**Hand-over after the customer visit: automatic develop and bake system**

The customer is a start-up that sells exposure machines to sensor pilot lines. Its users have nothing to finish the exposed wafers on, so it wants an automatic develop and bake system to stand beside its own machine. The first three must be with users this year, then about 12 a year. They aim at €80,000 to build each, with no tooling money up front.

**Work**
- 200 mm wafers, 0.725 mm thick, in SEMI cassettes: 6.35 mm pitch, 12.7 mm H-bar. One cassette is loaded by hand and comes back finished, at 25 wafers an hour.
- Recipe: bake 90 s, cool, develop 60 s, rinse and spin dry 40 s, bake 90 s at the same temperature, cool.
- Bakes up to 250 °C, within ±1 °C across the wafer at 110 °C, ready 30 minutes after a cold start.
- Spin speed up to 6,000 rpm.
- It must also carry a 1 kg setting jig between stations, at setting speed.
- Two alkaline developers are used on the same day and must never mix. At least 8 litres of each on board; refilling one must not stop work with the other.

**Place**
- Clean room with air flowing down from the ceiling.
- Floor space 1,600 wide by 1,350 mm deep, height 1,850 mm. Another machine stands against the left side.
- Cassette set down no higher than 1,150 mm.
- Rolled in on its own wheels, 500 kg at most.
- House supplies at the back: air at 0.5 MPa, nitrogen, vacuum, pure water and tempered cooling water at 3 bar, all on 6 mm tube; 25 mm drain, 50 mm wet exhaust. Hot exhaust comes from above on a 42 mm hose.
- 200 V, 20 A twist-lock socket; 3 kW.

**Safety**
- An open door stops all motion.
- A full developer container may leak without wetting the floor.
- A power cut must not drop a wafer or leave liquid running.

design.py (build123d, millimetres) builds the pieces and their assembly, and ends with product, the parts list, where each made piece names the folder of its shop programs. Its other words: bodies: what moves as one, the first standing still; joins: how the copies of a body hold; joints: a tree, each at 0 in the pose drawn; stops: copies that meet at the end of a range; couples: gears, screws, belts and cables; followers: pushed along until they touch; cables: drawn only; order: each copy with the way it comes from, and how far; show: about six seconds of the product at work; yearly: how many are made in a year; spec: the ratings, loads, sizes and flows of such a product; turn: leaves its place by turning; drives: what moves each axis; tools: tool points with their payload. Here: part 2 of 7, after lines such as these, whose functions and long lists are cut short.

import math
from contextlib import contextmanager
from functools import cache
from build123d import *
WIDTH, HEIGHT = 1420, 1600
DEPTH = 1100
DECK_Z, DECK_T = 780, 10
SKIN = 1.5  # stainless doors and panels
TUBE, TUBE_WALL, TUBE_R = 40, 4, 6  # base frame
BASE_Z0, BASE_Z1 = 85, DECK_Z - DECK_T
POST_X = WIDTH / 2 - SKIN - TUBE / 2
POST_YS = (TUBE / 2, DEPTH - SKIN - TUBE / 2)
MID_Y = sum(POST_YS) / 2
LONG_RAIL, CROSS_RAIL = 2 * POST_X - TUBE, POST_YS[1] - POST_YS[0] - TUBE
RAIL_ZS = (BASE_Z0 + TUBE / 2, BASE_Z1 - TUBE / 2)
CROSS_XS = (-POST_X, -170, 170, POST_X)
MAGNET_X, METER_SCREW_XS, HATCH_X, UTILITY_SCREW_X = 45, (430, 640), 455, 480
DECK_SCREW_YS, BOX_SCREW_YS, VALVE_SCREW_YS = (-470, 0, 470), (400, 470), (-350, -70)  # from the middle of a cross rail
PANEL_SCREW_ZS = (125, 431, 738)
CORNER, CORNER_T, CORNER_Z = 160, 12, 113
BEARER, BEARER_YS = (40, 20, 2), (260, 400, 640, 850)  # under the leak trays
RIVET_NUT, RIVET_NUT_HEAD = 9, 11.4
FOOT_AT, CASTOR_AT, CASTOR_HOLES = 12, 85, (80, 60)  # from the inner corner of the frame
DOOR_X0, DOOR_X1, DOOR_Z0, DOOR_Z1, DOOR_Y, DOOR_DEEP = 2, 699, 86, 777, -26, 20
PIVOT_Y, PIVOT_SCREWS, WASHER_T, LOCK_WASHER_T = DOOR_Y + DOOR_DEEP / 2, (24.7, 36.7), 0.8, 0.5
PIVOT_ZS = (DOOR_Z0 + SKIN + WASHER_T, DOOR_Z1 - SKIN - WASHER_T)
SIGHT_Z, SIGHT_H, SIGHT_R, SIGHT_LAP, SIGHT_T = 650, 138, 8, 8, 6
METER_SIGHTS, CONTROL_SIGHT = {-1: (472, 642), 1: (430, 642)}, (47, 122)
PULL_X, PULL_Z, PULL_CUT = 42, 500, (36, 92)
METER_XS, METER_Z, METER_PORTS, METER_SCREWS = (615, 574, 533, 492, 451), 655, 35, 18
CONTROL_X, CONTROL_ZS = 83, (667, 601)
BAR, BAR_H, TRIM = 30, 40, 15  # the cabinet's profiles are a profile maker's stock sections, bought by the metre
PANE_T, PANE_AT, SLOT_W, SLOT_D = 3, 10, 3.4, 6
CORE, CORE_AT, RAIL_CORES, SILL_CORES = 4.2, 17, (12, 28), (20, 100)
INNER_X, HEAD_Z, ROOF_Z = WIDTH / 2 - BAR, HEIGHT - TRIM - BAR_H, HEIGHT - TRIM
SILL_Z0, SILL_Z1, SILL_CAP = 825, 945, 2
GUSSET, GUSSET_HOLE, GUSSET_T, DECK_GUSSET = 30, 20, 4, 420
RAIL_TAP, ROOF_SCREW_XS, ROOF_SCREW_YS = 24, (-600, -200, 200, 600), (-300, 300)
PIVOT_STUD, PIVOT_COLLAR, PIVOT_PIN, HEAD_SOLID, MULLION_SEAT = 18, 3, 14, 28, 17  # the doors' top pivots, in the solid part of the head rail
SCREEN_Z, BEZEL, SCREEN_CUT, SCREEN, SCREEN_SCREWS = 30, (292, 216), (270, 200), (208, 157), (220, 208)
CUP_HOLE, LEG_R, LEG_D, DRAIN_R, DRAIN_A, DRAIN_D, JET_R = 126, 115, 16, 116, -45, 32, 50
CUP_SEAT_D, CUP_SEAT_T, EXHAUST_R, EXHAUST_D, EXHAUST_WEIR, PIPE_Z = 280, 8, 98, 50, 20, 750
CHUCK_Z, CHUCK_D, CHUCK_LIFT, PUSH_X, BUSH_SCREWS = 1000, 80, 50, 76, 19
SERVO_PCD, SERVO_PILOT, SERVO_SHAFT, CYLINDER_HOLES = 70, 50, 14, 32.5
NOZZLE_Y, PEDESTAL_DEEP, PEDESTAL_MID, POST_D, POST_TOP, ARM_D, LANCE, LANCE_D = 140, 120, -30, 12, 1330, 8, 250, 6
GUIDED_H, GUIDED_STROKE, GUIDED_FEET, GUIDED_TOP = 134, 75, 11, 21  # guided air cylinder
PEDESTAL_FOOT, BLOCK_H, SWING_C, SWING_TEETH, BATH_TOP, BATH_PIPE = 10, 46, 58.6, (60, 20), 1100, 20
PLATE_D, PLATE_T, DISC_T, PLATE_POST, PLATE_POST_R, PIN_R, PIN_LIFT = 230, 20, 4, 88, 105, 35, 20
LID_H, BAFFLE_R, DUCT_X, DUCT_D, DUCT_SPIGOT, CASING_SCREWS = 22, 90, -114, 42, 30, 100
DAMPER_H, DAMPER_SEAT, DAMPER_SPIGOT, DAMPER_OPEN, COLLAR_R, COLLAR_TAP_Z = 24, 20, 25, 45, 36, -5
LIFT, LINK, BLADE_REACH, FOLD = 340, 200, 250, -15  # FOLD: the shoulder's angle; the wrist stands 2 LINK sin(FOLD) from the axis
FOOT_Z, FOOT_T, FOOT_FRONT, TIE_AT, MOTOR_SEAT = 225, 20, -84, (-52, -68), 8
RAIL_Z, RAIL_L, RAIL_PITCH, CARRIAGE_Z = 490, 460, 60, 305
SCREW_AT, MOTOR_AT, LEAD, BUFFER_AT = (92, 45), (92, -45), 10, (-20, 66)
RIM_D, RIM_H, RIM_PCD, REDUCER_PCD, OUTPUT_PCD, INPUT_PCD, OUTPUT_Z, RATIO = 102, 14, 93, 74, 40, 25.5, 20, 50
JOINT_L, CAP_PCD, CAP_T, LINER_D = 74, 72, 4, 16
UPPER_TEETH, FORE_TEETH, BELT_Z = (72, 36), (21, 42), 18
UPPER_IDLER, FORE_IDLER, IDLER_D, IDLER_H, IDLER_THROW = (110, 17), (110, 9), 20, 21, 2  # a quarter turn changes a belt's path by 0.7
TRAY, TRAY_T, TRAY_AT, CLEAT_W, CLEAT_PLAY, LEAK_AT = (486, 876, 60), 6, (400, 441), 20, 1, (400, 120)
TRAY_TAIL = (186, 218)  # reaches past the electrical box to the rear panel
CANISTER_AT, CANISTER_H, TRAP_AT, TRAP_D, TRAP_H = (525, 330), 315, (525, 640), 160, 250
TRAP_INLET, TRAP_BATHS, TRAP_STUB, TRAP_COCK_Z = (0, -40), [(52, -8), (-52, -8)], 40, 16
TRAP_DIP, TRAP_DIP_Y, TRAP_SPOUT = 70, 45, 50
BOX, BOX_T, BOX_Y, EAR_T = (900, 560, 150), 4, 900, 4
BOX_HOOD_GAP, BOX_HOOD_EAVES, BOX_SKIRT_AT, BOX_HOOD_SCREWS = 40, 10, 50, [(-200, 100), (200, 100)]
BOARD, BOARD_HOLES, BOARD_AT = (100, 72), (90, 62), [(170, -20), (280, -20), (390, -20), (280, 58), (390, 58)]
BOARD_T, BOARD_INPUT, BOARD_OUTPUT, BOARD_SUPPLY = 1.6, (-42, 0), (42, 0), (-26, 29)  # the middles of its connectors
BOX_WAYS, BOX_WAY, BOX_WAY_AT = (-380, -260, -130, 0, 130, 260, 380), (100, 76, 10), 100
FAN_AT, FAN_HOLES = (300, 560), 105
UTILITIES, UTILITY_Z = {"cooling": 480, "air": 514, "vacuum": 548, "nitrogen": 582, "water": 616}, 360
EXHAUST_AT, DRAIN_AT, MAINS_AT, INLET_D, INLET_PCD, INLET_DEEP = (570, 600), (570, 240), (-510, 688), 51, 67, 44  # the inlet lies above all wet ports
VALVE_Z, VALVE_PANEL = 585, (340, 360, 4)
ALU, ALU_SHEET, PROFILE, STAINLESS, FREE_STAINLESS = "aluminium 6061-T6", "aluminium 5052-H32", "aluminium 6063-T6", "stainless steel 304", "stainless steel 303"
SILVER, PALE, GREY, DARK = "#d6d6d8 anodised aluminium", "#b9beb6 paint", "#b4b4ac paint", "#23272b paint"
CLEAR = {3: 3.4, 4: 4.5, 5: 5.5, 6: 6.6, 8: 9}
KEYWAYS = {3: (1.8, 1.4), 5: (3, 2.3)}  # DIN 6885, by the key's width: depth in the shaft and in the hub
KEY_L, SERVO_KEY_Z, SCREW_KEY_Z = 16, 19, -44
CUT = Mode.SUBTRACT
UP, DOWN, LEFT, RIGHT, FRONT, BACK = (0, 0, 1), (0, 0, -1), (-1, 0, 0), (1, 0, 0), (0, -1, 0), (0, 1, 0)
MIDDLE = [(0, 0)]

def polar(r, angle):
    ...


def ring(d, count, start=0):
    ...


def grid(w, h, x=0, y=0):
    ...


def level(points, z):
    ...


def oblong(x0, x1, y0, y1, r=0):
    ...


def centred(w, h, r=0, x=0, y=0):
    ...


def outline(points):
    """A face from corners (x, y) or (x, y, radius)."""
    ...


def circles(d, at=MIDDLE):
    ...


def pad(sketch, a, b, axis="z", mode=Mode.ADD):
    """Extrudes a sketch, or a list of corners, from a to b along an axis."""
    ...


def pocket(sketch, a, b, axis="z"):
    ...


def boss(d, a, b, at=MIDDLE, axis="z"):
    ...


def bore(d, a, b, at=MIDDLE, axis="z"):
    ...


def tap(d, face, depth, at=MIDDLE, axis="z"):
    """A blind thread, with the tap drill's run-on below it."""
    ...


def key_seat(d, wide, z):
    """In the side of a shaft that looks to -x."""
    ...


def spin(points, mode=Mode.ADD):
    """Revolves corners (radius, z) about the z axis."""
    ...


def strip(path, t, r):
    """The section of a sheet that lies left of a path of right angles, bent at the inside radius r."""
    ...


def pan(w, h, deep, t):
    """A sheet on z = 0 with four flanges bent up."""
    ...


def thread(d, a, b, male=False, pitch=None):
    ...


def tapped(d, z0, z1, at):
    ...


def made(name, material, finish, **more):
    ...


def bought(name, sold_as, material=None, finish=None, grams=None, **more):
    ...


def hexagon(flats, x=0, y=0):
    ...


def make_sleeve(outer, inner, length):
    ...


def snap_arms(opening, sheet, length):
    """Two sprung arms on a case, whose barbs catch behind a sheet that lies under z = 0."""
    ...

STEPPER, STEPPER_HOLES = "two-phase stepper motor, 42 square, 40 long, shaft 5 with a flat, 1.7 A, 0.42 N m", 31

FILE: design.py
@bought("Stepper case", STEPPER, "laminated steel", "black paint", 275, threads=tapped(3, 0, -4.5, grid(STEPPER_HOLES, STEPPER_HOLES)))
def make_stepper_case():
    with BuildPart() as case:
        pad(centred(42.3, 42.3), -40, 0)
        chamfer(case.edges().filter_by(Axis.Z), 4.5)
        boss(22, 0, 2)
        bore(5.1, -15, 2)
        bore(3, -4.5, 0, grid(STEPPER_HOLES, STEPPER_HOLES))
    return case.part


REDUCER = "strain wave reducer, hollow unit 17, 50 to 1, 16 N m, bore 19"


@bought("Reducer housing", REDUCER, "alloy steel", "grey steel", 680)
def make_reducer_housing():
    with BuildPart() as case:  # the flange seats on z = 0
        spin([(12.45, -28.5), (31.2, -28.5), (32, -27.7), (32, 0), (42, 0), (42, 7), (32, 7), (32, 19), (27.45, 19), (27.45, 2), (12.45, 2)])
        bore(3.5, 0, 7, ring(REDUCER_PCD, 12))
    return case.part


@bought("Reducer output", REDUCER, "bearing steel", "bright steel", 210, threads=tapped(3, OUTPUT_Z, OUTPUT_Z - 4.5, ring(OUTPUT_PCD, 12)))
def make_reducer_output():
    with BuildPart() as disc:
        spin([(12.45, 2.3), (27, 2.3), (27, OUTPUT_Z), (12.45, OUTPUT_Z)])
        bore(3, OUTPUT_Z, OUTPUT_Z - 4.5, ring(OUTPUT_PCD, 12))
    return disc.part


@bought("Reducer input", REDUCER, "alloy steel", "bright steel", 110, threads=tapped(3, -35.5, -31, ring(INPUT_PCD, 6)))
def make_reducer_input():
    with BuildPart() as shaft:
        spin([(9.5, -35.5), (16, -35.5), (16, -28.9), (12, -28.9), (12, 21), (9.5, 21)])
        bore(3, -35.5, -31, ring(INPUT_PCD, 6))
    return shaft.part


FRAMELESS = "frameless brushless motor kit, outside 60, stack 10, hollow rotor 33, 48 V, 0.5 N m"
ENCODER = "absolute multi-turn magnetic encoder ring and reader 41, bore 33, 18 bit, battery-backed 16 bit turn counter, 5 V"
READER_SCREWS = [(-25, -7), (-25, 7)]
bought("Rotor", FRAMELESS, "steel ring with neodymium magnets", "nickel", 45)(lambda: make_sleeve(41.8, 33, 10))
bought("Encoder ring", ENCODER, "steel", "black steel", 20)(lambda: make_sleeve(41, 33, 6))


@bought("Stator", FRAMELESS, "laminated silicon steel, copper", "copper", 135)
def make_stator():
    with BuildPart() as stator:
        spin([(22.5, -4.5), (27.5, -4.5), (27.5, 0), (30, 0), (30, 10), (27.5, 10), (27.5, 14.5), (22.5, 14.5), (22.5, 10), (21.5, 10), (21.5, 0), (22.5, 0)])
    return stator.part


@bought("Encoder reader", ENCODER, "FR4", "green", 6, threads=tapped(3, 0, 6, READER_SCREWS))
def make_encoder_reader():
    with BuildPart() as reader:
        pad([(-28.2, -5), (-26.6, -10), (-21, -10), (-21, 10), (-26.6, 10), (-28.2, 5)], 0, 13)
        bore(3, 0, 6, READER_SCREWS)
    return reader.part


BALL_SCREW, NUT_SCREWS = "ball screw and nut 16 x 10, thread 534 long, 10.8 kN", ring(38, 4, 45)
SCREW_L = DECK_Z - 1 - FOOT_Z - FOOT_T


@bought("Ball screw", BALL_SCREW, "bearing steel", "bright steel", 830, threads=[thread(16, (0, 0, 0), (0, 0, SCREW_L), True, LEAD), thread(12, (0, 0, -16), (0, 0, -27), True, 1)])
def make_ball_screw():
    with BuildPart() as screw:
        spin([(0, -54), (5, -54), (5, -27), (6, -27), (6, 0), (8, 0), (8, SCREW_L), (5, SCREW_L), (5, SCREW_L + 10), (0, SCREW_L + 10)])
        pocket(oblong(4.5, 6, -5, 5), -54, -38)
        key_seat(10, 3, SCREW_KEY_Z)
    return screw.part


@bought("Ball nut", BALL_SCREW, "bearing steel", "grey steel", 241, threads=[thread(16, (0, 0, -10), (0, 0, 47), False, LEAD)])
def make_ball_nut():
    with BuildPart() as nut:
        boss(48, -10, 0)
        pad(centred(48, 40), -10, 0, mode=Mode.INTERSECT)
        boss(27.98, 0, 47)
        bore(16.2, -10, 47)
        bore(CLEAR[5], -10, 0, NUT_SCREWS)
    return nut.part


@bought("Lock nut", "bearing lock nut M12 x 1", "steel", "black steel", 12, threads=[thread(12, (0, 0, 0), (0, 0, -10), False, 1)])
def make_lock_nut():
    with BuildPart() as nut:
        boss(16, -4, 0)
        pad(hexagon(17), -10, -4)
        bore(12, -10, 0)
    return nut.part


PROFILE_RAIL, CARRIAGE_HOLES = f"profile rail and carriage 20, long, {RAIL_L} long, 21.2 kN", grid(32, 50)
RAIL_HOLES = [(0, RAIL_PITCH * (k - 3.5)) for k in range(8)]


def rail_section(play):
    half = [(10 + play, -play), (10 + play, 8), (7.5 + play, 10), (7.5 + play, 12), (10 + play, 14), (10 + play, 17.5 + play)]
    return half + [(-x, z) for x, z in half[::-1]]


@bought("Lift rail", PROFILE_RAIL, "bearing steel", "ground steel", 1020)
def make_lift_rail():
    with BuildPart() as rail:  # lies on z = 0, along y
        pad(rail_section(0), -RAIL_L / 2, RAIL_L / 2, "y")
        bore(6, 0, 17.5, RAIL_HOLES)
        bore(9.5, 9, 17.5, RAIL_HOLES)
    return rail.part


@bought("Lift carriage", PROFILE_RAIL, "bearing steel", "ground steel", 390, threads=tapped(5, 30, 24, CARRIAGE_HOLES))
def make_lift_carriage():
    with BuildPart() as carriage:
        pad(centred(44, 65), 4.6, 30)
        pad(centred(42, 90), 4.6, 28.5)
        pocket(rail_section(0.05), -45, 45, "y")
        bore(5, 24, 30, CARRIAGE_HOLES)
    return carriage.part


@bought("Ball bush", "linear ball bush 16 x 28 x 37, oval flange", "bearing steel", "bright steel", 95)
def make_ball_bush():
    with BuildPart() as bush:
        boss(27.98, -31, 0)
        pad(centred(30, 48, 12), 0, 6)
        bore(LEG_D + 0.04, -31, 6)
        bore(CLEAR[4], 0, 6, [(0, -BUSH_SCREWS), (0, BUSH_SCREWS)])
    return bush.part


COUPLING_SCREW_ZS = (7, 29)


@bought("Coupling", "flexible disc coupling 32 x 36, bores 14 and 14, 4 N m", "aluminium", "aluminium", 60, threads=[thread(4, (16, 0, z), (7, 0, z)) for z in COUPLING_SCREW_ZS])
def make_coupling():
    with BuildPart() as coupling:
        spin([(7, 0), (16, 0), (16, 14), (14, 14), (14, 22), (16, 22), (16, 36), (7, 36)])
        bore(4, 0, 16, [(0, z) for z in COUPLING_SCREW_ZS], "x")
    return coupling.part


def make_cylinder_body(side, length, piston, rod, stroke, holes, screw):
    with BuildPart() as body:  # the rear face lies on z = 0
        pad(centred(side, side, 3), 0, length)
        boss(8, -side / 2 - 12, -side / 2, [(0, 9), (0, length - 9)], "y")  # speed controllers
        bore(piston + 0.1, 8, 16 + stroke)
        bore(rod + 0.1, 8, length)
        for end, way in ((0, 1), (length, -1)):
            bore(screw, end, end + way * 2 * screw, grid(holes, holes))
    return body.part


def make_cylinder_rod(top, piston, rod, screw):
    with BuildPart() as shaft:
        boss(piston, 8, 16)
        boss(rod, 16, top)
        bore(screw, top, top - 14)
    return shaft.part


CYLINDERS = {"Chuck cylinder": (47, 94, 7, 32, 12, CHUCK_LIFT, CYLINDER_HOLES, 6, 8, 380), "Pin cylinder": (29, 55, 5, 16, 8, PIN_LIFT, 18, 4, 4, 90)}
for (name, (side, long, out, piston, rod, stroke, holes, screw, tip, grams)), kind in zip(CYLINDERS.items(), ("", "non-rotating, heat-resistant to 150 C, ")):
    sold_as = f"compact air cylinder {piston} x {stroke}, {kind}inside thread M{tip}, with speed controllers and end switches"
    bought(f"{name} body", sold_as, "aluminium", "aluminium", grams, threads=tapped(screw, 0, 2 * screw, grid(holes, holes)) + tapped(screw, long, long - 2 * screw, grid(holes, holes)))(
        lambda sizes=(side, long, piston, rod, stroke, holes, screw): make_cylinder_body(*sizes))
    bought(f"{name} rod", sold_as, "steel", "chrome", grams // 4, threads=tapped(tip, long + out, long + out - 14, MIDDLE))(lambda sizes=(long + out, piston, rod, tip): make_cylinder_rod(*sizes))

GUIDED = f"guided air cylinder 16 x {GUIDED_STROKE}, with speed controllers and end switches"
GUIDED_FOOT_HOLES, GUIDED_TOP_HOLES, GUIDE_RODS = [(-GUIDED_FEET, 8), (GUIDED_FEET, -8)], [(-GUIDED_TOP, 0), (GUIDED_TOP, 0)], [(-20, 0), (20, 0)]


@bought("Guided cylinder body", GUIDED, "aluminium", "aluminium", 390, threads=tapped(4, 0, 9, GUIDED_FOOT_HOLES))
def make_guided_cylinder_body():
    with BuildPart() as body:
        pad(centred(58, 26, 2), 0, GUIDED_H - 13)
        boss(8, -25, -13, [(0, 15), (0, 35)], "y")  # speed controllers
        bore(16.1, 8, 16 + GUIDED_STROKE)
        bore(8.1, 8, GUIDED_H)
        bore(10.1, 8, GUIDED_H, GUIDE_RODS)
        bore(4, 0, 9, GUIDED_FOOT_HOLES)
    return body.part


@bought("Guided cylinder slide", GUIDED, "steel", "chrome", 230, threads=tapped(4, GUIDED_H, GUIDED_H - 8, GUIDED_TOP_HOLES))
def make_guided_cylinder_slide():
    with BuildPart() as slide:
        pad(centred(56, 24, 2), GUIDED_H - 10, GUIDED_H)
        boss(16, 8, 16)
        boss(8, 16, GUIDED_H - 10)
        boss(10, 10, GUIDED_H - 10, GUIDE_RODS)
        bore(4, GUIDED_H, GUIDED_H - 8, GUIDED_TOP_HOLES)
    return slide.part


TOOTH = {2: (0.254, 0.75, 0.4), 3: (0.381, 1.2, 0.8)}  # by pitch: land below the pitch line, tooth depth, back above the pitch line


def set_screw_z(face, hub):
    return -face / 2 - 1 - min(hub / 2, 5) if hub else 2


def make_pulley(pitch, teeth, face, hole, hub_d, hub, screw, key=0):
    """Teeth about z = 0 between flanges; the hub lies below. The set screw lies along x, in the hub or else in a tooth gap."""
    land, deep, _ = TOOTH[pitch]
    r, step, low = teeth * pitch / math.tau - land, 360 / teeth, -face / 2 - 1
    with BuildPart() as pulley:
        pad([polar(r - drop, step * (k + part)) for k in range(teeth) for part, drop in ((-0.34, 0), (-0.24, deep), (0.24, deep), (0.34, 0))], -face / 2, face / 2)
        boss(2 * r + 4, low, low + 1)
        boss(2 * r + 4, face / 2, face / 2 + 1)
        if hub:
            boss(hub_d, low - hub, low)
        bore(screw, 0, hub_d, [(0, set_screw_z(face, hub))], "x")
        bore(hole, low - hub, -low)
        if key:
            pocket(oblong(-hole / 2 - KEYWAYS[key][1], 0, -key / 2, key / 2), low - hub, -low)
    return pulley.part


def belt_runs(wheels, out):
    """Start and end of each straight run, anticlockwise round wheels (x, y, pitch radius); the radius is negative behind the belt."""
    runs = []
    for (x1, y1, r1), (x2, y2, r2) in zip(wheels, wheels[1:] + wheels[:1]):
        heading = math.degrees(math.atan2(y2 - y1, x2 - x1) - math.acos((r1 - r2) / math.hypot(x2 - x1, y2 - y1)))
        runs.append((Vector(x1, y1) + polar(r1 + out, heading), Vector(x2, y2) + polar(r2 + out, heading)))
    return runs


def belt_face(wheels, out):
    runs = belt_runs(wheels, out)
    with BuildSketch() as face:
        with BuildLine():
            for (start, end), (onward, _) in zip(runs, runs[1:] + runs[:1]):
                Line(start, end)
                TangentArc(end, onward, tangent=(end - start).normalized())
        make_face()
    return face.sketch


def make_belt(pitch, teeth, centres, wide, idler=None):
    land, deep, back = TOOTH[pitch]
    wheels = [(x, 0, count * pitch / math.tau) for x, count in zip((0, centres), teeth)] + ([(*idler, -IDLER_D / 2 - back)] if idler else [])
    with BuildPart() as belt:
        pad(belt_face(wheels, back), -wide / 2, wide / 2)
        pocket(belt_face(wheels, -land), -wide / 2, wide / 2)
        for start, end in belt_runs(wheels, 0):  # only the straight runs have their teeth
            comb = [(pitch * (k + 1.5 + part), land + drop) for k in range(int((end - start).length / pitch) - 2) for part, drop in ((-0.3, 0), (-0.2, deep), (0.2, deep), (0.3, 0))]
            pad(Plane(start, end - start, UP).location * outline([(comb[0][0], 0), (comb[-1][0], 0), *comb[::-1]]), -wide / 2, wide / 2)
    return belt.part


IDLER = f"eccentric belt idler {IDLER_D} x 8 on sealed bearings, throw {IDLER_THROW}, for an M4 screw"
bought("Idler roller", IDLER, "bearing steel", "bright steel", 12)(lambda: make_sleeve(IDLER_D, 10.1, 8))


@bought("Idler post", IDLER, "steel", "black steel", 14)
def make_idler_post():
    with BuildPart() as post:  # turned by its hexagon, and clamped by the screw
        spin([(0, 0), (6, 0), (6, 9.9), (5, 9.9), (5, 18.1), (0, 18.1)])
        pad(hexagon(12), 18.1, IDLER_H)
        bore(4.2, 0, IDLER_H, [(IDLER_THROW, 0)])
    return post.part


PULLEYS = {"Post pulley": (2, SWING_TEETH[0], 7, POST_D, 24, 7, 3), "Stepper pulley": (2, SWING_TEETH[1], 7, 5, 16, 7, 3),
           "Servo pulley": (3, 30, 10, SERVO_SHAFT, 26, 12, 4), "Screw pulley": (3, 30, 10, 10, 22, 12, 4),
           "Shoulder pulley": (3, UPPER_TEETH[0], 8, LINER_D, 28, 6, 3), "Elbow pulley": (3, UPPER_TEETH[1], 8, 25, 31.2, 0, 3),
           "Elbow sun pulley": (3, FORE_TEETH[0], 8, 12, 21, 8, 3), "Wrist pulley": (3, FORE_TEETH[1], 8, 25, 36.9, 0, 3)}
PULLEY_KEYS = {"Servo pulley": 5, "Screw pulley": 3}
for name, sizes in PULLEYS.items():
    pitch, teeth, face, hole, hub_d, hub, screw = sizes
    screw_z, key = set_screw_z(face, hub), PULLEY_KEYS.get(name, 0)
    bought(name, f"timing pulley {pitch} mm pitch, {teeth} teeth, {face - 1} wide, bore {hole}" + ", keyway" * bool(key), "aluminium", "aluminium", round((teeth * pitch) ** 2 * face / 4200) + 3,
           threads=[thread(screw, (hub_d / 2, 0, screw_z), (hole / 2, 0, screw_z))])(lambda sizes=(*sizes, key): make_pulley(*sizes))
for name, sizes, teeth in (("Swing belt", (2, SWING_TEETH, SWING_C, 6), 100), ("Lift belt", (3, (30, 30), SCREW_AT[1] - MOTOR_AT[1], 9), 90),
                           ("Upper belt", (3, UPPER_TEETH, LINK, 6, UPPER_IDLER), 189), ("Forearm belt", (3, FORE_TEETH, LINK, 6, FORE_IDLER), 166)):
    bought(name, f"timing belt round-tooth {sizes[0]} mm, {sizes[3]} wide, endless, {teeth * sizes[0]} long, {teeth} teeth", "rubber", "black rubber", round(teeth * sizes[0] * sizes[3] / 450), flexible=True)(
        lambda sizes=sizes: make_belt(*sizes))


# ---------------------------------------------------------------- bought instruments, valves and electrics
def make_nut(d, outer, thick=4):
    with BuildPart() as nut:
        pad(hexagon(outer) if outer > d + 4 else circles(outer), -thick, 0)
        bore(d, -thick, 0)
    return nut.part


def make_key(w, h):
    with BuildPart() as key:  # the panel's face lies on z = 0
        pad(centred(w, h, 1), 0, 5)
        pocket(centred(w - 5, h - 5), 2, 5)
        boss(16, -14, 0)
        pad(centred(11, 11), -32, -14)
    return key.part


def make_lens(w, h):
    with BuildPart() as lens:
        pad(centred(w - 5.2, h - 5.2), 2, 7)
    return lens.part


for name, sizes, colour in (("Key", (18, 18), "#2e2a2a"), ("Buzzer key", (26, 20), "#3c4438"), ("On key", (20, 20), "#2f7a55"), ("Off key", (20, 20), "#a83a44")):
    sold_as = f"lit push button 16 mm, bezel {sizes[0]} x {sizes[1]}, 24 V 1 A, {name.lower()}"
    bought(name, sold_as, "PBT", "black plastic", 9, threads=[thread(16, (0, 0, 0), (0, 0, -14), True, 1)])(lambda sizes=sizes: make_key(*sizes))
    bought(f"{name} lens", sold_as, "PC", f"{colour} plastic", 1)(lambda sizes=sizes: make_lens(*sizes))
bought("Key nut", "ring nut M16 x 1", "PBT", "black plastic", 1, threads=[thread(16, (0, 0, 0), (0, 0, -4), False, 1)])(lambda: make_nut(16, 19.6))
bought("Stop nut", "ring nut M22 x 1", "PBT", "black plastic", 2, threads=[thread(22, (0, 0, 0), (0, 0, -4), False, 1)])(lambda: make_nut(22, 28))


@bought("Stop button", "EMO mushroom switch, head 40, for a 22 mm hole, 2 NC contacts", "PBT", "#c8321e plastic", 45, threads=[thread(22, (0, 0, 0), (0, 0, -14), True, 1)])
def make_stop_button():
    with BuildPart() as button:
        spin([(0, -42), (10, -42), (10, -14), (11, -14), (11, 0), (15, 0), (15, 8), (12, 8), (12, 16), (20, 16), (20, 27, 4), (0, 30)])
    return button.part


@bought("Stop guard", "guard ring 66 x 74 for a 22 mm emergency stop button", "PC", "#f2b632 plastic", 30)
def make_stop_guard():
    with BuildPart() as guard:
        pad(centred(66, 74, 26), 0, 33)
        pocket(centred(54, 62, 22), 2, 33)
        pocket(oblong(-18, 18, 22, 60, 8), -40, 40, "x")
        bore(22.3, 0, 2)
    return guard.part


TOUCH_PANEL = "touch panel 10.4 inch, 24 V 17 W"


@bought("Touch panel", TOUCH_PANEL, "PC-ABS", "#3c3c42 plastic", 1900, threads=tapped(3, 0, 5, grid(*SCREEN_SCREWS)))
def make_touch_panel():
    with BuildPart() as case:
        pad(centred(*BEZEL, 4), 0, 6)
        pad(centred(SCREEN_CUT[0] - 1, SCREEN_CUT[1] - 1, 3), -46, 0)
        pocket(centred(SCREEN[0] + 2.4, SCREEN[1] + 2.4), 3, 6)
        bore(3, 0, 5, grid(*SCREEN_SCREWS))
    return case.part


@bought("Touch screen", TOUCH_PANEL, "glass", "#626266 plastic", 160)
def make_touch_screen():
    with BuildPart() as glass:
        pad(centred(*SCREEN), 3, 5)
    return glass.part


CONTROLLER = "PID controller 1/16 DIN, snap-in, 24 V, Pt100 input, 12 V pulse output, RS-485"


@bought("Controller", CONTROLLER, "PC-ABS", "#6c6c70 plastic", 130)
def make_controller():
    with BuildPart() as case:
        pad(centred(48, 48, 2), 0, 11)
        pad(centred(44.6, 44.6), -84, 0)
        snap_arms(45, 2, 20)
        pocket(centred(39, 37), 10, 11)
    return case.part


@bought("Controller face", CONTROLLER, "PC", "#222426 plastic", 3)
def make_controller_face():
    with BuildPart() as face:
        pad(centred(38.8, 36.8), 10, 11)
        for x in (-13.5, -4.5, 4.5, 13.5):
            pad(centred(6, 5, 0, x, -13), 11, 11.6)
    return face.part


METER_PORT_AT, METER_SCREW_AT = [(0, -METER_PORTS), (0, METER_PORTS)], [(0, -METER_SCREWS), (0, METER_SCREWS)]


def make_flowmeter():
    with BuildPart() as block:  # the panel's face lies on z = 0
        pad(centred(31, 96, 2), 0, 26)
        boss(10, -14, 0, METER_PORT_AT)
        boss(15, 26, 38, [(0, -METER_PORTS)])  # needle valve
        boss(10, 26, 29, [(0, METER_PORTS)])
        pocket(centred(18, 56), 12, 26)
        bore(3, 0, 7, METER_SCREW_AT)
    return block.part


def make_flow_tube():
    with BuildPart() as tube:
        pad(centred(17.8, 55.8), 12, 15)
        boss(11, -27.9, 27.9, [(0, 19)], "y")
    return tube.part


for name, sold_as, colour in (("Flowmeter", "float flowmeter with needle valve, PFA, 0.1 to 1 l/min", "#7a5560"), ("Purge meter", "float flowmeter with needle valve, nitrogen, 1 to 10 l/min", "#6b6a2e")):
    bought(name, sold_as, "acrylic", "#a8a8b0 plastic", 95, threads=tapped(3, 0, 7, METER_SCREW_AT))(make_flowmeter)
    bought(f"{name} tube", sold_as, "glass", f"{colour} plastic", 10)(make_flow_tube)


def ears(h):
    return [(0, -h / 2 - 6), (0, h / 2 + 6)]


def make_unit(w, h, deep, stations):
    """A cased unit on z = 0 with two ears, and a row of terminals or ports on its face."""
    with BuildPart() as unit:
        pad(centred(w, h, 2), 0, deep)
        pad(centred(min(w, 24), h + 24, 3), 0, EAR_T)
        bore(CLEAR[4], 0, EAR_T, ears(h))
        for k in range(stations):
            pad(centred(min(0.5 * w, 30), 0.6 * h / stations, 0, 0, 0.8 * h * ((k + 0.5) / stations - 0.5)), deep, deep + 8)
    return unit.part


# name: as sold, finish, grams, (width, height, depth, terminals), places on the wall
BOX_UNITS = {
    "Spindle amplifier": ("servo amplifier 400 W, 200 V, 2.8 A, 8.4 A peak, safe torque off, dynamic brake", "#30343a plastic", 1000, (45, 150, 125, 4), [(-380, 160), (-320, 160)]),
    "Lift amplifier": ("servo amplifier 200 W, 200 V, 1.5 A, 4.5 A peak, safe torque off, brake output", "#30343a plastic", 900, (40, 150, 125, 4), [(-260, 160)]),
    "Joint driver": ("brushless servo driver 48 V, 8 A, 16 A peak, safe torque off, 24 V logic supply, BiSS input", "#28507c paint", 300, (34, 118, 76, 3), [(-130, 160), (-80, 160)]),
    "Encoder battery": ("encoder battery box 3.6 V, 2 outputs, with a low-voltage alarm", "black plastic", 60, (30, 50, 28, 2), [(-150, -20)]),
    "Stepper driver": ("stepper driver 24 to 48 V, 2.2 A", "black paint", 210, (34, 118, 76, 2), [(0, 160), (50, 160), (100, 160), (150, 160)]),
    "Programmable controller": ("programmable controller 24 V 20 W, 64 inputs, 48 outputs, motion bus, RS-485", "#3a3a3e plastic", 900, (180, 90, 83, 2), [(320, 160)]),
    "Logic supply": ("switch-mode supply with mounting ears, 24 V 14.6 A, 350 W", "aluminium", 760, (115, 215, 30, 1), [(-370, -90)]),
    "Motor supply": ("switch-mode supply with mounting ears, 48 V 12.5 A, 600 W", "aluminium", 950, (124, 225, 41, 1), [(-50, -90)]),
    "Heater relay": ("zero-crossing SSR with mounting ears, 240 V 15 A, control 12 V", "black plastic", 110, (45, 58, 25, 2), [(-260, -20), (-260, -130)]),
    "Safety relay": ("two-channel safety relay 24 V, 3 NO 6 A, 1 NC, start and feedback input", "#e8c020 plastic", 190, (23, 100, 110, 4), [(38, -20), (70, -20)]),
    "Contactor": ("contactor 3 pole 20 A, coil 24 V, mirror contact", "#d0d0cc plastic", 350, (45, 80, 85, 3), [(322, -170), (270, -170)]),
    "Breaker": ("earth-leakage circuit breaker 2 pole 20 A, 30 mA", "#e4e4e0 plastic", 400, (54, 96, 68, 3), [(380, -170)]),
    "Terminal strip": ("terminal strip 10 ways, 250 V, each way fused 6.3 A", "black plastic", 150, (30, 110, 24, 10), [(90, -180), (-205, -40)]),
    "Fuse block": ("fuse block 10 ways, 24 V, each way fused 3 A", "black plastic", 130, (30, 110, 24, 10), [(145, -180), (45, -180)]),
    "Earth bar": ("earth bar 10 ways, 63 A, on an insulating foot", "#3c9a46 plastic", 70, (16, 90, 14, 10), [(200, -180)])}
VALVE_UNITS = {
    "Valve manifold": ("solenoid valve manifold, 7 x 5/3 closed centre with two coils and a residual pressure release, 3 x 3/2 normally shut, 24 V DC 1 W, 4 mm ports",
                       "#c8c8c4 plastic", 1300, (70, 160, 55, 11), [(0, 50)]),
    "Dump valve": ("soft-start and dump valve 3/2, exhausts without current, 24 V DC 2 W, 6 mm ports", "#8c9094 plastic", 300, (40, 70, 50, 3), [(43, -95)]),
    "Dispense valve": ("air-operated PFA valve, normally shut, with suck-back, 6 mm ports", "white plastic", 180, (36, 50, 70, 3), [(-120, -90), (-60, -90), (0, -90)]),
    "Water valve": ("solenoid valve 2/2 for water, normally shut, 24 V DC 3 W, 6 mm ports", "white plastic", 120, (30, 36, 50, 3), [(-150, -12), (-105, -12)]),
    "Canister valve": ("solenoid valve 3/2 for nitrogen, shuts and vents without current, 24 V DC 2 W, 6 mm ports", "#c8c8c4 plastic", 110, (30, 36, 45, 3), [(-60, -12)]),
    "Vacuum valve": ("vacuum valve 3/2, normally open, with pressure switch, 24 V DC 2 W", "#c8c8c4 plastic", 160, (30, 60, 45, 3), [(-85, 70), (-135, 70)]),
    "Regulator": ("filter regulator with gauge, for air, 0.05 to 0.7 MPa", "#8c9094 plastic", 380, (45, 110, 55, 2), [(75, 70)]),
    "Nitrogen regulator": ("low-pressure filter regulator with gauge, for nitrogen, 0.02 to 0.2 MPa", "#4c7a5a plastic", 380, (45, 110, 55, 2), [(130, 70)]),
    "Exhaust switch": ("differential pressure switch with display, set from 20 to 500 Pa, 24 V, two contacts 1 A, 4 mm port", "#30343a plastic", 90, (30, 44, 40, 3), [(152, -55), (152, -130)]),
    "Filter": ("PTFE capsule filter 0.1 um on a bracket, 6 mm ports", "white plastic", 320, (65, 110, 65, 2), [(100, -90)])}
for name, (sold_as, finish, grams, sizes, _) in {**BOX_UNITS, **VALVE_UNITS}.items():
    bought(name, sold_as, "PC-ABS", finish, grams)(lambda sizes=sizes: make_unit(*sizes))


@bought("Fan", "axial fan 120 x 120 x 25, 24 V 3 W, 135 m3/h", "PBT", "black plastic", 160, threads=tapped(4, 0, 12, grid(FAN_HOLES, FAN_HOLES)))
def make_fan():
    with BuildPart() as fan:
        pad(centred(120, 120, 7), 0, 25)
        bore(115, 0, 25)
        boss(44, 0, 24)
        for k in range(7):
            pad(Rot(0, 0, 360 * k / 7) * outline([(20, -5), (58, -13), (58, 8), (20, 5)]), 9, 11)
        bore(4, 0, 12, grid(FAN_HOLES, FAN_HOLES))
    return fan.part


BULKHEAD_OUT = 22


def make_bulkhead(d, hole):
    with BuildPart() as union:  # the panel's outer face lies on z = 0
        pad(hexagon(d + 5), 0, 5)
        boss(d - 2, 5, BULKHEAD_OUT)
        boss(d, -16, 0)
        bore(hole, -16, BULKHEAD_OUT)
    return union.part


BULKHEADS = {"Utility union": ("bulkhead union M14, 6 mm tube", 14, 6.2, 14),
             "Drain port": ("PVC tank connector M32, 25 mm hose", 32, 25.2, 35), "Exhaust port": ("PVC duct connector M60, 50 mm hose", 60, 50.2, 90)}
for name, (sold_as, d, hole, grams) in BULKHEADS.items():
    bought(name, sold_as, "PVC", "grey plastic", grams, threads=[thread(d, (0, 0, 0), (0, 0, -16), True, 1.5)])(lambda d=d, hole=hole: make_bulkhead(d, hole))
    bought(f"{name} nut", f"lock nut M{d} x 1.5", "PVC", "grey plastic", grams // 4, threads=[thread(d, (0, 0, 0), (0, 0, -5), False, 1.5)])(lambda d=d: make_nut(d, d + 6, 5))


def make_damper_body(d, barrel, socket):
    """For a duct d across; it goes over a spigot or into a socket that lies under z = 0."""
    top, shaft = DAMPER_H + DAMPER_SPIGOT, [(0, DAMPER_H / 2)]
    with BuildPart() as body:
        boss(barrel, -DAMPER_SEAT * socket, DAMPER_H)
        boss(d, -DAMPER_SEAT, top)
        boss(16, 0, barrel / 2 + 2, shaft, "x")
        bore(d - 4, -DAMPER_SEAT, top)
        bore(5.1, -d / 2, barrel, shaft, "x")
        if socket:
            bore(d + 0.2, -DAMPER_SEAT, 0)
            bore(4, 0, barrel, [(0, -DAMPER_SEAT / 2)], "x")
    return body.part


def make_damper_blade(d, barrel):
    face = barrel / 2 + 2
    with BuildPart() as blade:  # turns about x; the knob clamps the lever to the body
        boss(d - 5, -0.75, 0.75)
        boss(5, -d / 2 + 0.1, face, MIDDLE, "x")
        pad(oblong(-5, 26, -5, 5, 4), face, face + 3, "x")
        boss(14, face + 3, face + 11, MIDDLE, "x")
    return blade.part


DAMPERS = {"Cup damper": (EXHAUST_D, 58, False, "PVC", "grey plastic", 70), "Oven damper": (DUCT_D, 50, True, "aluminium", "aluminium", 95)}
for name, (d, barrel, socket, material, finish, grams) in DAMPERS.items():
    sold_as = f"butterfly damper for a {d} mm duct, {material}, with a locking lever"
    bought(f"{name} body", sold_as, material, finish, grams, threads=[thread(4, (barrel / 2, 0, -DAMPER_SEAT / 2), (d / 2, 0, -DAMPER_SEAT / 2))] if socket else None)(
        lambda sizes=(d, barrel, socket): make_damper_body(*sizes))
    bought(f"{name} blade", sold_as, material, "black plastic", 12)(lambda sizes=(d, barrel): make_damper_blade(*sizes))

VENT_VALVE, VENT_H, VENT_PORT = "hand valve 3/2 with a detent, pressurise or vent, lockable, with a gauge to 0.4 MPa, M8 and a 6 mm tube", 34, (22, 17)


@bought("Vent valve body", VENT_VALVE, STAINLESS, "stainless steel", 150, threads=[thread(8, (0, 0, 0), (0, 0, -10), True)])
def make_vent_valve_body():
    port = [(0, VENT_PORT[1])]
    with BuildPart() as body:  # the gauge looks to the front
        pad(centred(24, 24, 2), 0, VENT_H)
        boss(8, -10, 0)
        boss(12, 0, VENT_PORT[0], port, "y")
        boss(30, -12, -26, port, "y")
        bore(8.1, VENT_H - 12, VENT_H)
    return body.part


@bought("Vent valve lever", VENT_VALVE, "PA6", "#c8321e plastic", 10)
def make_vent_valve_lever():
    with BuildPart() as lever:
        boss(8, -11.9, 0)
        pad(oblong(-8, 8, -28, 8, 7), 0, 7)
    return lever.part


INLET_SCREWS = ring(INLET_PCD, 3, 90)


@bought("Mains inlet", "flanged twist-lock mains inlet NEMA L6-20, 250 V 20 A, watertight IP67, with gasket and sealed terminal cover", "PA6", "black plastic", 90)
def make_mains_inlet():
    with BuildPart() as inlet:  # the panel's outer face lies on z = 0
        spin([(0, -INLET_DEEP), (INLET_D / 2, -INLET_DEEP, 2), (INLET_D / 2, 0), (39, 0), (39, 2), (23, 2), (23, -22), (0, -22)])
        bore(CLEAR[4], 0, 2, INLET_SCREWS)
        for angle in (90, 210, 330):
            pad(Rot(0, 0, angle) * outline(centred(1.6, 8, 0, 11)), -22, -3)
    return inlet.part


CANISTER_TAPS, CANISTER_BOSS, CANISTER_PORT_Z = {"Relief valve": (0, 25), "Level switch": (0, -25)}, 25, CANISTER_H + 20


@bought("Canister", "pressure canister 10 l, 0.5 MPa, PE lined, four ports", STAINLESS, "stainless steel", 4200,
        threads=tapped(8, CANISTER_H, CANISTER_H - 12, CANISTER_TAPS.values()) + tapped(8, CANISTER_PORT_Z, CANISTER_PORT_Z - 12, [(CANISTER_BOSS, 0)]))
def make_canister():
    with BuildPart() as can:  # the gas port lies on +x, the dip tube on -x
        spin([(0, 0), (110, 0, 12), (110, 280, 40), (50, 295), (50, CANISTER_H), (0, CANISTER_H)])
        boss(14, CANISTER_H, CANISTER_PORT_Z, ring(2 * CANISTER_BOSS, 2))
        bore(8, CANISTER_H, CANISTER_H - 12, list(CANISTER_TAPS.values()))
        bore(8, CANISTER_PORT_Z, CANISTER_PORT_Z - 12, [(CANISTER_BOSS, 0)])
    return can.part


@bought("Dip elbow", "PVC dip elbow 25 for cementing, legs 50 and 70", "PVC", "grey plastic", 25)
def make_dip_elbow():
    with BuildPart() as elbow:  # one leg runs along y, the other hangs into the liquid
        boss(24.9, -TRAP_DIP, 16)
        boss(24.9, 0, TRAP_SPOUT, MIDDLE, "y")
        bore(21, -TRAP_DIP, 13)
        bore(20, 0, TRAP_SPOUT, MIDDLE, "y")
    return elbow.part


@bought("Drain cock", "PVC drain cock with a 12 mm spigot for cementing", "PVC", "grey plastic", 20)
def make_drain_cock():
    with BuildPart() as cock:
        spin([(0, -6), (5.95, -6), (5.95, 0), (9, 0), (9, 24), (5, 24), (5, 38), (0, 38)])
        boss(6, 0, 14, [(0, 12)], "y")
        pad(centred(24, 5, 2, 0, 12), 14, 20, "y")
    return cock.part


# ---------------------------------------------------------------- base
def base_tube(length, axis):
    pad(centred(TUBE, TUBE, TUBE_R), -length / 2, length / 2, axis)
    pocket(centred(TUBE - 2 * TUBE_WALL, TUBE - 2 * TUBE_WALL, TUBE_R - TUBE_WALL), -length / 2, length / 2, axis)


BASE_MID = (BASE_Z0 + BASE_Z1) / 2
PIVOT_SCREW_ZS = [PIVOT_ZS[0] + z for z in PIVOT_SCREWS] + [PIVOT_ZS[1] - z for z in PIVOT_SCREWS]


@made("Base post", STAINLESS, "stainless steel")
def make_base_post():
    holes = [(0, z - BASE_MID) for z in sorted({round(z, 1) for z in (*PANEL_SCREW_ZS, *PIVOT_SCREW_ZS)})]
    with BuildPart() as post:
        base_tube(BASE_Z1 - BASE_Z0, "z")
        bore(4, 0, TUBE, holes, "x")
        bore(4, 0, -TUBE, holes, "y")
    return post.part


@made("Base long rail", STAINLESS, "stainless steel")
def make_base_long_rail():
    with BuildPart() as rail:
        base_tube(LONG_RAIL, "x")
        bore(4, -TUBE, TUBE, [(side * x, 0) for side in (-1, 1) for x in (MAGNET_X, UTILITY_SCREW_X, *METER_SCREW_XS)], "y")
    return rail.part

@made("Base cross rail", STAINLESS, "stainless steel")
def make_base_cross_rail():
    seats = [(0, y) for y in sorted({*DECK_SCREW_YS, *BOX_SCREW_YS})]
    with BuildPart() as rail:
        base_tube(CROSS_RAIL, "y")
        bore(RIVET_NUT, 0, TUBE, seats)
        with Locations(*level(seats, TUBE / 2)):
            Cone(RIVET_NUT / 2, RIVET_NUT_HEAD / 2, (RIVET_NUT_HEAD - RIVET_NUT) / 2, align=(Align.CENTER, Align.CENTER, Align.MAX), mode=CUT)
        bore(4, -TUBE, TUBE, [(y, 0) for y in VALVE_SCREW_YS], "x")
    return rail.part


BEARER_XS = (CROSS_XS[2] + TUBE / 2, POST_X - TUBE / 2)


@made("Tray bearer", STAINLESS, "stainless steel")
def make_tray_bearer():
    (w, h, wall), half = BEARER, (BEARER_XS[1] - BEARER_XS[0]) / 2
    with BuildPart() as bearer:
        pad(centred(w, h, 2 * wall), -half, half, "x")
        pocket(centred(w - 2 * wall, h - 2 * wall, wall), -half, half, "x")
    return bearer.part


@made("Corner plate", STAINLESS, "stainless steel")
def make_corner_plate():
    with BuildPart() as plate:
        pad([(0, 0), (CORNER, 0), (CORNER, CORNER, 30), (0, CORNER)], -CORNER_T / 2, CORNER_T / 2)
        bore(12, -CORNER_T, CORNER_T, [(FOOT_AT, FOOT_AT)])
        bore(8, -CORNER_T, CORNER_T, grid(*CASTOR_HOLES, CASTOR_AT, CASTOR_AT))
    return plate.part


SIDE_SCREWS = [(y - MID_Y, z - BASE_MID) for y in POST_YS for z in PANEL_SCREW_ZS]
HATCH_SCREWS = [(side * x, z) for side in (-1, 1) for x in (MAGNET_X, METER_SCREW_XS[0]) for z in RAIL_ZS]
UTILITY_SCREWS = [(POST_X, z) for z in PANEL_SCREW_ZS] + [(UTILITY_SCREW_X, z) for z in RAIL_ZS]
REAR_PORTS = {"Utility union": [(x, UTILITY_Z) for x in UTILITIES.values()], "Drain port": [DRAIN_AT], "Exhaust port": [EXHAUST_AT]}
MAINS_SCREWS = [(MAINS_AT[0] + x, MAINS_AT[1] - z) for x, z in INLET_SCREWS]


@made("Side panel", STAINLESS, "polished stainless steel")
def make_side_panel():
    with BuildPart() as panel:
        pad(centred(DEPTH - SKIN, BASE_Z1 - BASE_Z0, 2), -SKIN / 2, SKIN / 2, "x")
        bore(CLEAR[4], -SKIN, SKIN, SIDE_SCREWS, "x")
    return panel.part


@made("Rear panel", STAINLESS, "polished stainless steel")
def make_rear_panel():  # opens the electrical box, and leaves the supplies connected
    with BuildPart() as panel:
        pad(oblong(-HATCH_X, HATCH_X, BASE_Z0, BASE_Z1, 2), 0, SKIN, "y")
        bore(CLEAR[4], 0, SKIN, HATCH_SCREWS + grid(FAN_HOLES, FAN_HOLES, *FAN_AT), "y")
        with BuildSketch() as vents:
            with Locations(FAN_AT, (-200, 240), (0, 240)):
                with GridLocations(1, 10, 1, 9):
                    SlotOverall(90, 5)
        pocket(vents.sketch, 0, SKIN, "y")
    return panel.part


def make_utility_panel(side):
    flip = lambda points: [(side * x, z) for x, z in points]
    with BuildPart() as panel:
        pad(oblong(*sorted((side * (HATCH_X + 1), side * WIDTH / 2)), BASE_Z0, BASE_Z1, 2), 0, SKIN, "y")
        bore(CLEAR[4], 0, SKIN, flip(UTILITY_SCREWS), "y")
        for name, places in REAR_PORTS.items():
            bore(BULKHEADS[name][1] + 0.4, 0, SKIN, flip(places), "y")
        if side < 0:
            bore(INLET_D + 1, 0, SKIN, [MAINS_AT], "y")
            bore(CLEAR[4], 0, SKIN, MAINS_SCREWS, "y")
    return panel.part


@made("Left utility panel", STAINLESS, "polished stainless steel")
def make_left_utility_panel():
    return make_utility_panel(-1)


@made("Right utility panel", STAINLESS, "polished stainless steel")
def make_right_utility_panel():
    return make_utility_panel(1)


DOOR_MID = ((DOOR_X0 + DOOR_X1) / 2, (DOOR_Z0 + DOOR_Z1) / 2)


def sight_screws(span):
    return grid(span[1] - span[0] + 2 * SIGHT_LAP, SIGHT_H + 2 * SIGHT_LAP)


def make_lower_door(side):
    """Lies face down; +x is the product's -x."""
    w, h = DOOR_X1 - DOOR_X0, DOOR_Z1 - DOOR_Z0
    across = lambda x: side * (DOOR_MID[0] - x)
    with BuildPart() as door:
        pan(w, h, DOOR_DEEP, SKIN)
        for span in (METER_SIGHTS[side], CONTROL_SIGHT):
            x, y = across(sum(span) / 2), SIGHT_Z - DOOR_MID[1]
            pocket(centred(span[1] - span[0], SIGHT_H, SIGHT_R, x, y), 0, SKIN)
            bore(CLEAR[3], 0, SKIN, [(x + u, y + v) for u, v in sight_screws(span)])
        pocket(centred(*PULL_CUT, 3, across(PULL_X), PULL_Z - DOOR_MID[1]), 0, SKIN)
        bore(5.2, -h, h, [(across(POST_X), DOOR_DEEP / 2)], "y")
        bore(4, 0, h, [(across(x), DOOR_DEEP / 2) for x in METER_SCREW_XS], "y")  # studs for the check cord and the earth strap
        for end in (-1, 1):  # the flange on the hinge side stops short of the pivot blocks
            pocket(oblong(*sorted((across(DOOR_X1 - 2 * SKIN), across(DOOR_X1 + 1))), *sorted((end * (h / 2 - 50), end * h / 2))), 0, DOOR_DEEP)
    return door.part


@made("Left lower door", STAINLESS, "polished stainless steel")
def make_left_lower_door():
    return make_lower_door(-1)


@made("Right lower door", STAINLESS, "polished stainless steel")
def make_right_lower_door():
    return make_lower_door(1)


def make_sight_pane(span):
    with BuildPart() as pane:
        pad(centred(span[1] - span[0] + 4 * SIGHT_LAP - 2, SIGHT_H + 4 * SIGHT_LAP - 2, 4), 0, SIGHT_T)
        bore(3, 0, SIGHT_T, sight_screws(span))
    return pane.part


@made("Left meter pane", "acrylic", "clear")
def make_left_meter_pane():
    return make_sight_pane(METER_SIGHTS[-1])


@made("Right meter pane", "acrylic", "clear")
def make_right_meter_pane():
    return make_sight_pane(METER_SIGHTS[1])


@made("Controller pane", "acrylic", "clear")
def make_controller_pane():
    return make_sight_pane(CONTROL_SIGHT)


@made("Pivot block", ALU, "aluminium")
def make_pivot_block():
    with BuildPart() as block:  # the pivot is the z axis; the door bears on z = 0
        pad([(-6, -6, 4), (6, -6, 4), (6, -PIVOT_Y), (-6, -PIVOT_Y)], -44, 0)
        tap(4, 0, -9)
        bore(CLEAR[4], -6, -PIVOT_Y, [(0, -z) for z in PIVOT_SCREWS], "y")
        bore(8, -6, 4, [(0, -z) for z in PIVOT_SCREWS], "y")
    return block.part


METER_MID = sum(METER_SCREW_XS) / 2


@made("Meter panel", ALU_SHEET, "#4a4a50 paint")
def make_meter_panel():
    at = lambda holes: [(x - METER_MID, METER_Z - RAIL_ZS[1] + y) for x in METER_XS for _, y in holes]
    with BuildPart() as panel:
        pad(oblong(-125, 125, -160, 15, 3), -1, 1, "y")
        bore(CLEAR[4], -1, 1, [(x - METER_MID, 0) for x in METER_SCREW_XS], "y")
        bore(11, -1, 1, at(METER_PORT_AT), "y")
        bore(CLEAR[3], -1, 1, at(METER_SCREW_AT), "y")
    return panel.part


@made("Controller panel", ALU_SHEET, "#77777b paint")
def make_controller_panel():
    with BuildPart() as panel:
        pad(oblong(-140, 140, -200, 15, 3), -1, 1, "y")
        bore(CLEAR[4], -1, 1, [(-MAGNET_X, 0), (MAGNET_X, 0)], "y")
        for x in (-CONTROL_X, CONTROL_X):
            for z in CONTROL_ZS:
                pocket(centred(45, 45, 0, x, z - RAIL_ZS[1]), -1, 1, "y")  # DIN 43700 cut-out
    return panel.part


def unit_holes(units):
    return [(x + u, y + v) for *_, sizes, places in units.values() for x, y in places for u, v in ears(sizes[1])]


VALVE_MID = sum(VALVE_SCREW_YS) / 2
VALVE_PANEL_SCREWS = [(y - VALVE_MID, RAIL_ZS[1] - VALVE_Z) for y in VALVE_SCREW_YS]


@made("Valve panel", ALU_SHEET, "aluminium")
def make_valve_panel():
    with BuildPart() as panel:
        pad(centred(*VALVE_PANEL[:2], 5), 0, VALVE_PANEL[2])
        bore(CLEAR[4], 0, VALVE_PANEL[2], VALVE_PANEL_SCREWS)
        bore(4, 0, VALVE_PANEL[2], unit_holes(VALVE_UNITS))
    return panel.part


@made("Electrical box", ALU_SHEET, "aluminium")
def make_electrical_box():
    w, h, deep = BOX
    with BuildPart() as box:
        pan(w, h, deep, BOX_T)
        bore(4, 0, BOX_T, unit_holes(BOX_UNITS))
        bore(3, 0, BOX_T, [hole for at in BOARD_AT for hole in grid(*BOARD_HOLES, *at)])
        bore(CLEAR[6], -h / 2, BOX_T - h / 2, [(x, MID_Y + y - BOX_Y) for x in CROSS_XS[1:3] for y in BOX_SCREW_YS], "y")
        for x in BOX_WAYS:
            pocket(centred(*BOX_WAY, x, BOX_WAY_AT), h / 2 - BOX_T, h / 2, "y")
        bore(4, -w, w, BOX_HOOD_SCREWS, "x")
    return box.part


@made("Box hood", ALU_SHEET, "aluminium")
def make_box_hood():  # roofs the cable ways, and shuts the gap to the rear panel against the water unions
    half, low, top = BOX[0] / 2, 2 - BOX[1] / 2, BOX[1] / 2 + BOX_HOOD_GAP
    with BuildPart() as hood:
        pad(strip([(-half, low), (-half, top), (half, top), (half, low)], SKIN, SKIN), -BOX_HOOD_EAVES, DEPTH - SKIN - 1 - BOX_Y)
        for side in (-1, 1):  # the cables leave under the eaves
            pocket(oblong(*sorted((side * (half - 2 * SKIN), side * (half + SKIN))), low, top + SKIN), -BOX_HOOD_EAVES, BOX_SKIRT_AT)
        bore(CLEAR[4], -BOX[0], BOX[0], BOX_HOOD_SCREWS, "x")
    return hood.part


@made("Valve board", "FR4", "green")
def make_valve_board():  # eight 24 V valve outputs
    with BuildPart() as board:
        pad(centred(*BOARD), 0, BOARD_T)
        bore(3.2, 0, BOARD_T, grid(*BOARD_HOLES))
    return board.part


def make_slab(w, h, t, r=0):
    with BuildPart() as slab:
        pad(centred(w, h, r), 0, t)
    return slab.part


@made("Tray floor", "PP", "white plastic")
def make_tray_floor():  # the leak tray holds 24 litres, and reaches under the meters and the rear ports; turned over, it serves the left side
    x, y, (tail_w, tail_l) = TRAY[0] / 2, TRAY[1] / 2, TRAY_TAIL
    with BuildPart() as floor:
        pad([(-x, -y), (x, -y), (x, y + tail_l), (x - tail_w, y + tail_l), (x - tail_w, y), (-x, y)], -TRAY_T / 2, TRAY_T / 2)
    return floor.part


def make_tray_wall(length):
    return make_slab(length, TRAY[2] - TRAY_T, TRAY_T)


@made("Tray side", "PP", "white plastic")
def make_tray_side():
    return make_tray_wall(TRAY[1])


@made("Tray long side", "PP", "white plastic")
def make_tray_long_side():
    return make_tray_wall(TRAY[1] + TRAY_TAIL[1])


@made("Tray end", "PP", "white plastic")
def make_tray_end():
    return make_tray_wall(TRAY[0] - 2 * TRAY_T)


@made("Tray step", "PP", "white plastic")
def make_tray_step():
    return make_tray_wall(TRAY[0] - TRAY_TAIL[0])


@made("Tray tail side", "PP", "white plastic")
def make_tray_tail_side():
    return make_tray_wall(TRAY_TAIL[1])


@made("Tray tail end", "PP", "white plastic")
def make_tray_tail_end():
    return make_tray_wall(TRAY_TAIL[0] - 2 * TRAY_T)


CLEAT_XS = (BEARER_XS[0] + CLEAT_PLAY, BEARER_XS[1] - CORNER - CLEAT_PLAY)
CLEAT_YS = (TUBE + CLEAT_PLAY + CLEAT_W / 2, BEARER_YS[0] - BEARER[0] / 2 - CLEAT_PLAY - CLEAT_W / 2)


@made("Tray cleat", "PP", "white plastic")
def make_tray_cleat():  # two of them drop between the rails, the corner plate and the first bearer
    return make_slab(CLEAT_XS[1] - CLEAT_XS[0], CLEAT_W, TRAY_T)


TRAP_OUTLET = DRAIN_AT[1] - BASE_Z0 - TUBE - TRAY_T - 8


@made("Trap tube", "PVC", "grey plastic")
def make_trap_tube():  # the dip elbow in its outlet keeps 60 mm of liquid between the house drain and the cup
    with BuildPart() as tube:
        boss(TRAP_D, 0, TRAP_H)
        bore(TRAP_D - 10, 0, TRAP_H)
        bore(25, 0, TRAP_D, [(0, TRAP_OUTLET)], "y")
        bore(12, 0, -TRAP_D, [(0, TRAP_COCK_Z)], "y")
    return tube.part


def trap_end():
    spin([(0, 0), (TRAP_D / 2, 0), (TRAP_D / 2, 8), (TRAP_D / 2 - 5.1, 8), (TRAP_D / 2 - 5.1, 15), (TRAP_D / 2 - 6.1, 16), (0, 16)])


@made("Trap bottom", "PVC", "grey plastic")
def make_trap_bottom():
    with BuildPart() as end:
        trap_end()
    return end.part


@made("Trap lid", "PVC", "grey plastic")
def make_trap_lid():
    with BuildPart() as end:  # lies upside down
        trap_end()
        for d, (x, y) in ((DRAIN_D + 0.2, TRAP_INLET), *((12, port) for port in TRAP_BATHS)):
            bore(d, 0, 16, [(x, -y)])
    return end.part


@made("Trap inlet", "PVC", "grey plastic")
def make_trap_inlet():
    return make_sleeve(DRAIN_D, DRAIN_D - 6, 2 * TRAP_STUB)


# ---------------------------------------------------------------- upper cabinet
def slot(x0, x1):
    """The pane slot, for a section whose outer face lies on y = 0."""
    return oblong(x0, x1, PANE_AT - SLOT_W / 2, PANE_AT + SLOT_W / 2)


def post_screw_zs(sill):
    return [DECK_Z + z for z in RAIL_CORES] + [ROOF_Z - z for z in RAIL_CORES] + [SILL_Z0 + z for z in SILL_CORES if sill]


def make_corner_post(side, sill):
    """The outer corner lies on the z axis, the outer faces look to -y and to side x."""
    flip = lambda points: [(-side * p[0], *p[1:]) for p in points]
    long, holes = ROOF_Z - DECK_Z, [(CORE_AT, z - DECK_Z) for z in post_screw_zs(sill)]
    with BuildPart() as post:
        pad(flip([(0, 0, TRIM), (BAR, 0), (BAR, BAR), (0, BAR)]), 0, long)
        for cut in (slot(BAR - SLOT_D, BAR), oblong(TRIM + 1, TRIM + 3, 0, 1.5)):
            pocket(flip(cut), 0, long)
            pocket(flip([(y, x) for x, y, _ in cut]), 0, long)
        pocket(flip([(4.5, 4.5, 9), (22, 4.5, 1), (22, 22, 0.5), (4.5, 22, 1)]), 0, long)
        bore(CLEAR[5], 0, -side * BAR, holes, "x")
        bore(9, 0, -side * BAR / 2, holes, "x")
    return post.part


@made("Front left post", PROFILE, SILVER)
def make_front_left_post():
    return make_corner_post(-1, True)


@made("Front right post", PROFILE, SILVER)
def make_front_right_post():
    return make_corner_post(1, True)


@made("Rear left post", PROFILE, SILVER)
def make_rear_left_post():
    return make_corner_post(1, False)


@made("Rear right post", PROFILE, SILVER)
def make_rear_right_post():
    return make_corner_post(-1, False)


def cabinet_rail(length, roof_screws, ends=True, gussets=(GUSSET_HOLE, DECK_GUSSET), solid=9):
    """Along x; the outer face lies on y = 0, the slotted face on z = 0. The front hollow begins at the height solid."""
    half, cores = length / 2, [(CORE_AT, BAR_H - z) for z in RAIL_CORES]
    pad(oblong(0, BAR, 0, BAR_H, 0.5), -half, half, "x")
    for void in ([(z, y) for y, z, _ in slot(0, SLOT_D)], oblong(3, 13, solid, BAR_H - 3, 1), oblong(21, 27, 7, 15, 1), oblong(21, 27, BAR_H - 15, BAR_H - 7, 1)):
        pocket(void, -half, half, "x")
    bore(CORE, -half, half, cores, "x")
    for end in (-1, 1) * ends:
        bore(5, end * half, end * (half - 15), cores, "x")
    tap(5, BAR, -10, [(end * (half - x), BAR_H / 2) for end in (-1, 1) for x in gussets], "y")
    if roof_screws:
        bore(4, BAR_H, BAR_H - 10, [(x, RAIL_TAP) for x in roof_screws])


@made("Side rail", PROFILE, SILVER)
def make_side_rail():
    with BuildPart() as rail:
        cabinet_rail(DEPTH - 2 * BAR, ROOF_SCREW_YS, False)
    return rail.part


RIB_SCREWS = [(side * (BAR / 2 + GUSSET_HOLE), BAR_H / 2) for side in (-1, 1)]


@made("Roof rib", PROFILE, SILVER)
def make_roof_rib():
    half = DEPTH / 2 - BAR
    with BuildPart() as rib:  # the heavy section, which has full thread for a gusset on either side
        cabinet_rail(2 * half, [], False, [GUSSET_HOLE], HEAD_SOLID)
        tap(5, 0, 10, [(end * (half - GUSSET_HOLE), BAR_H / 2) for end in (-1, 1)], "y")
    return rib.part
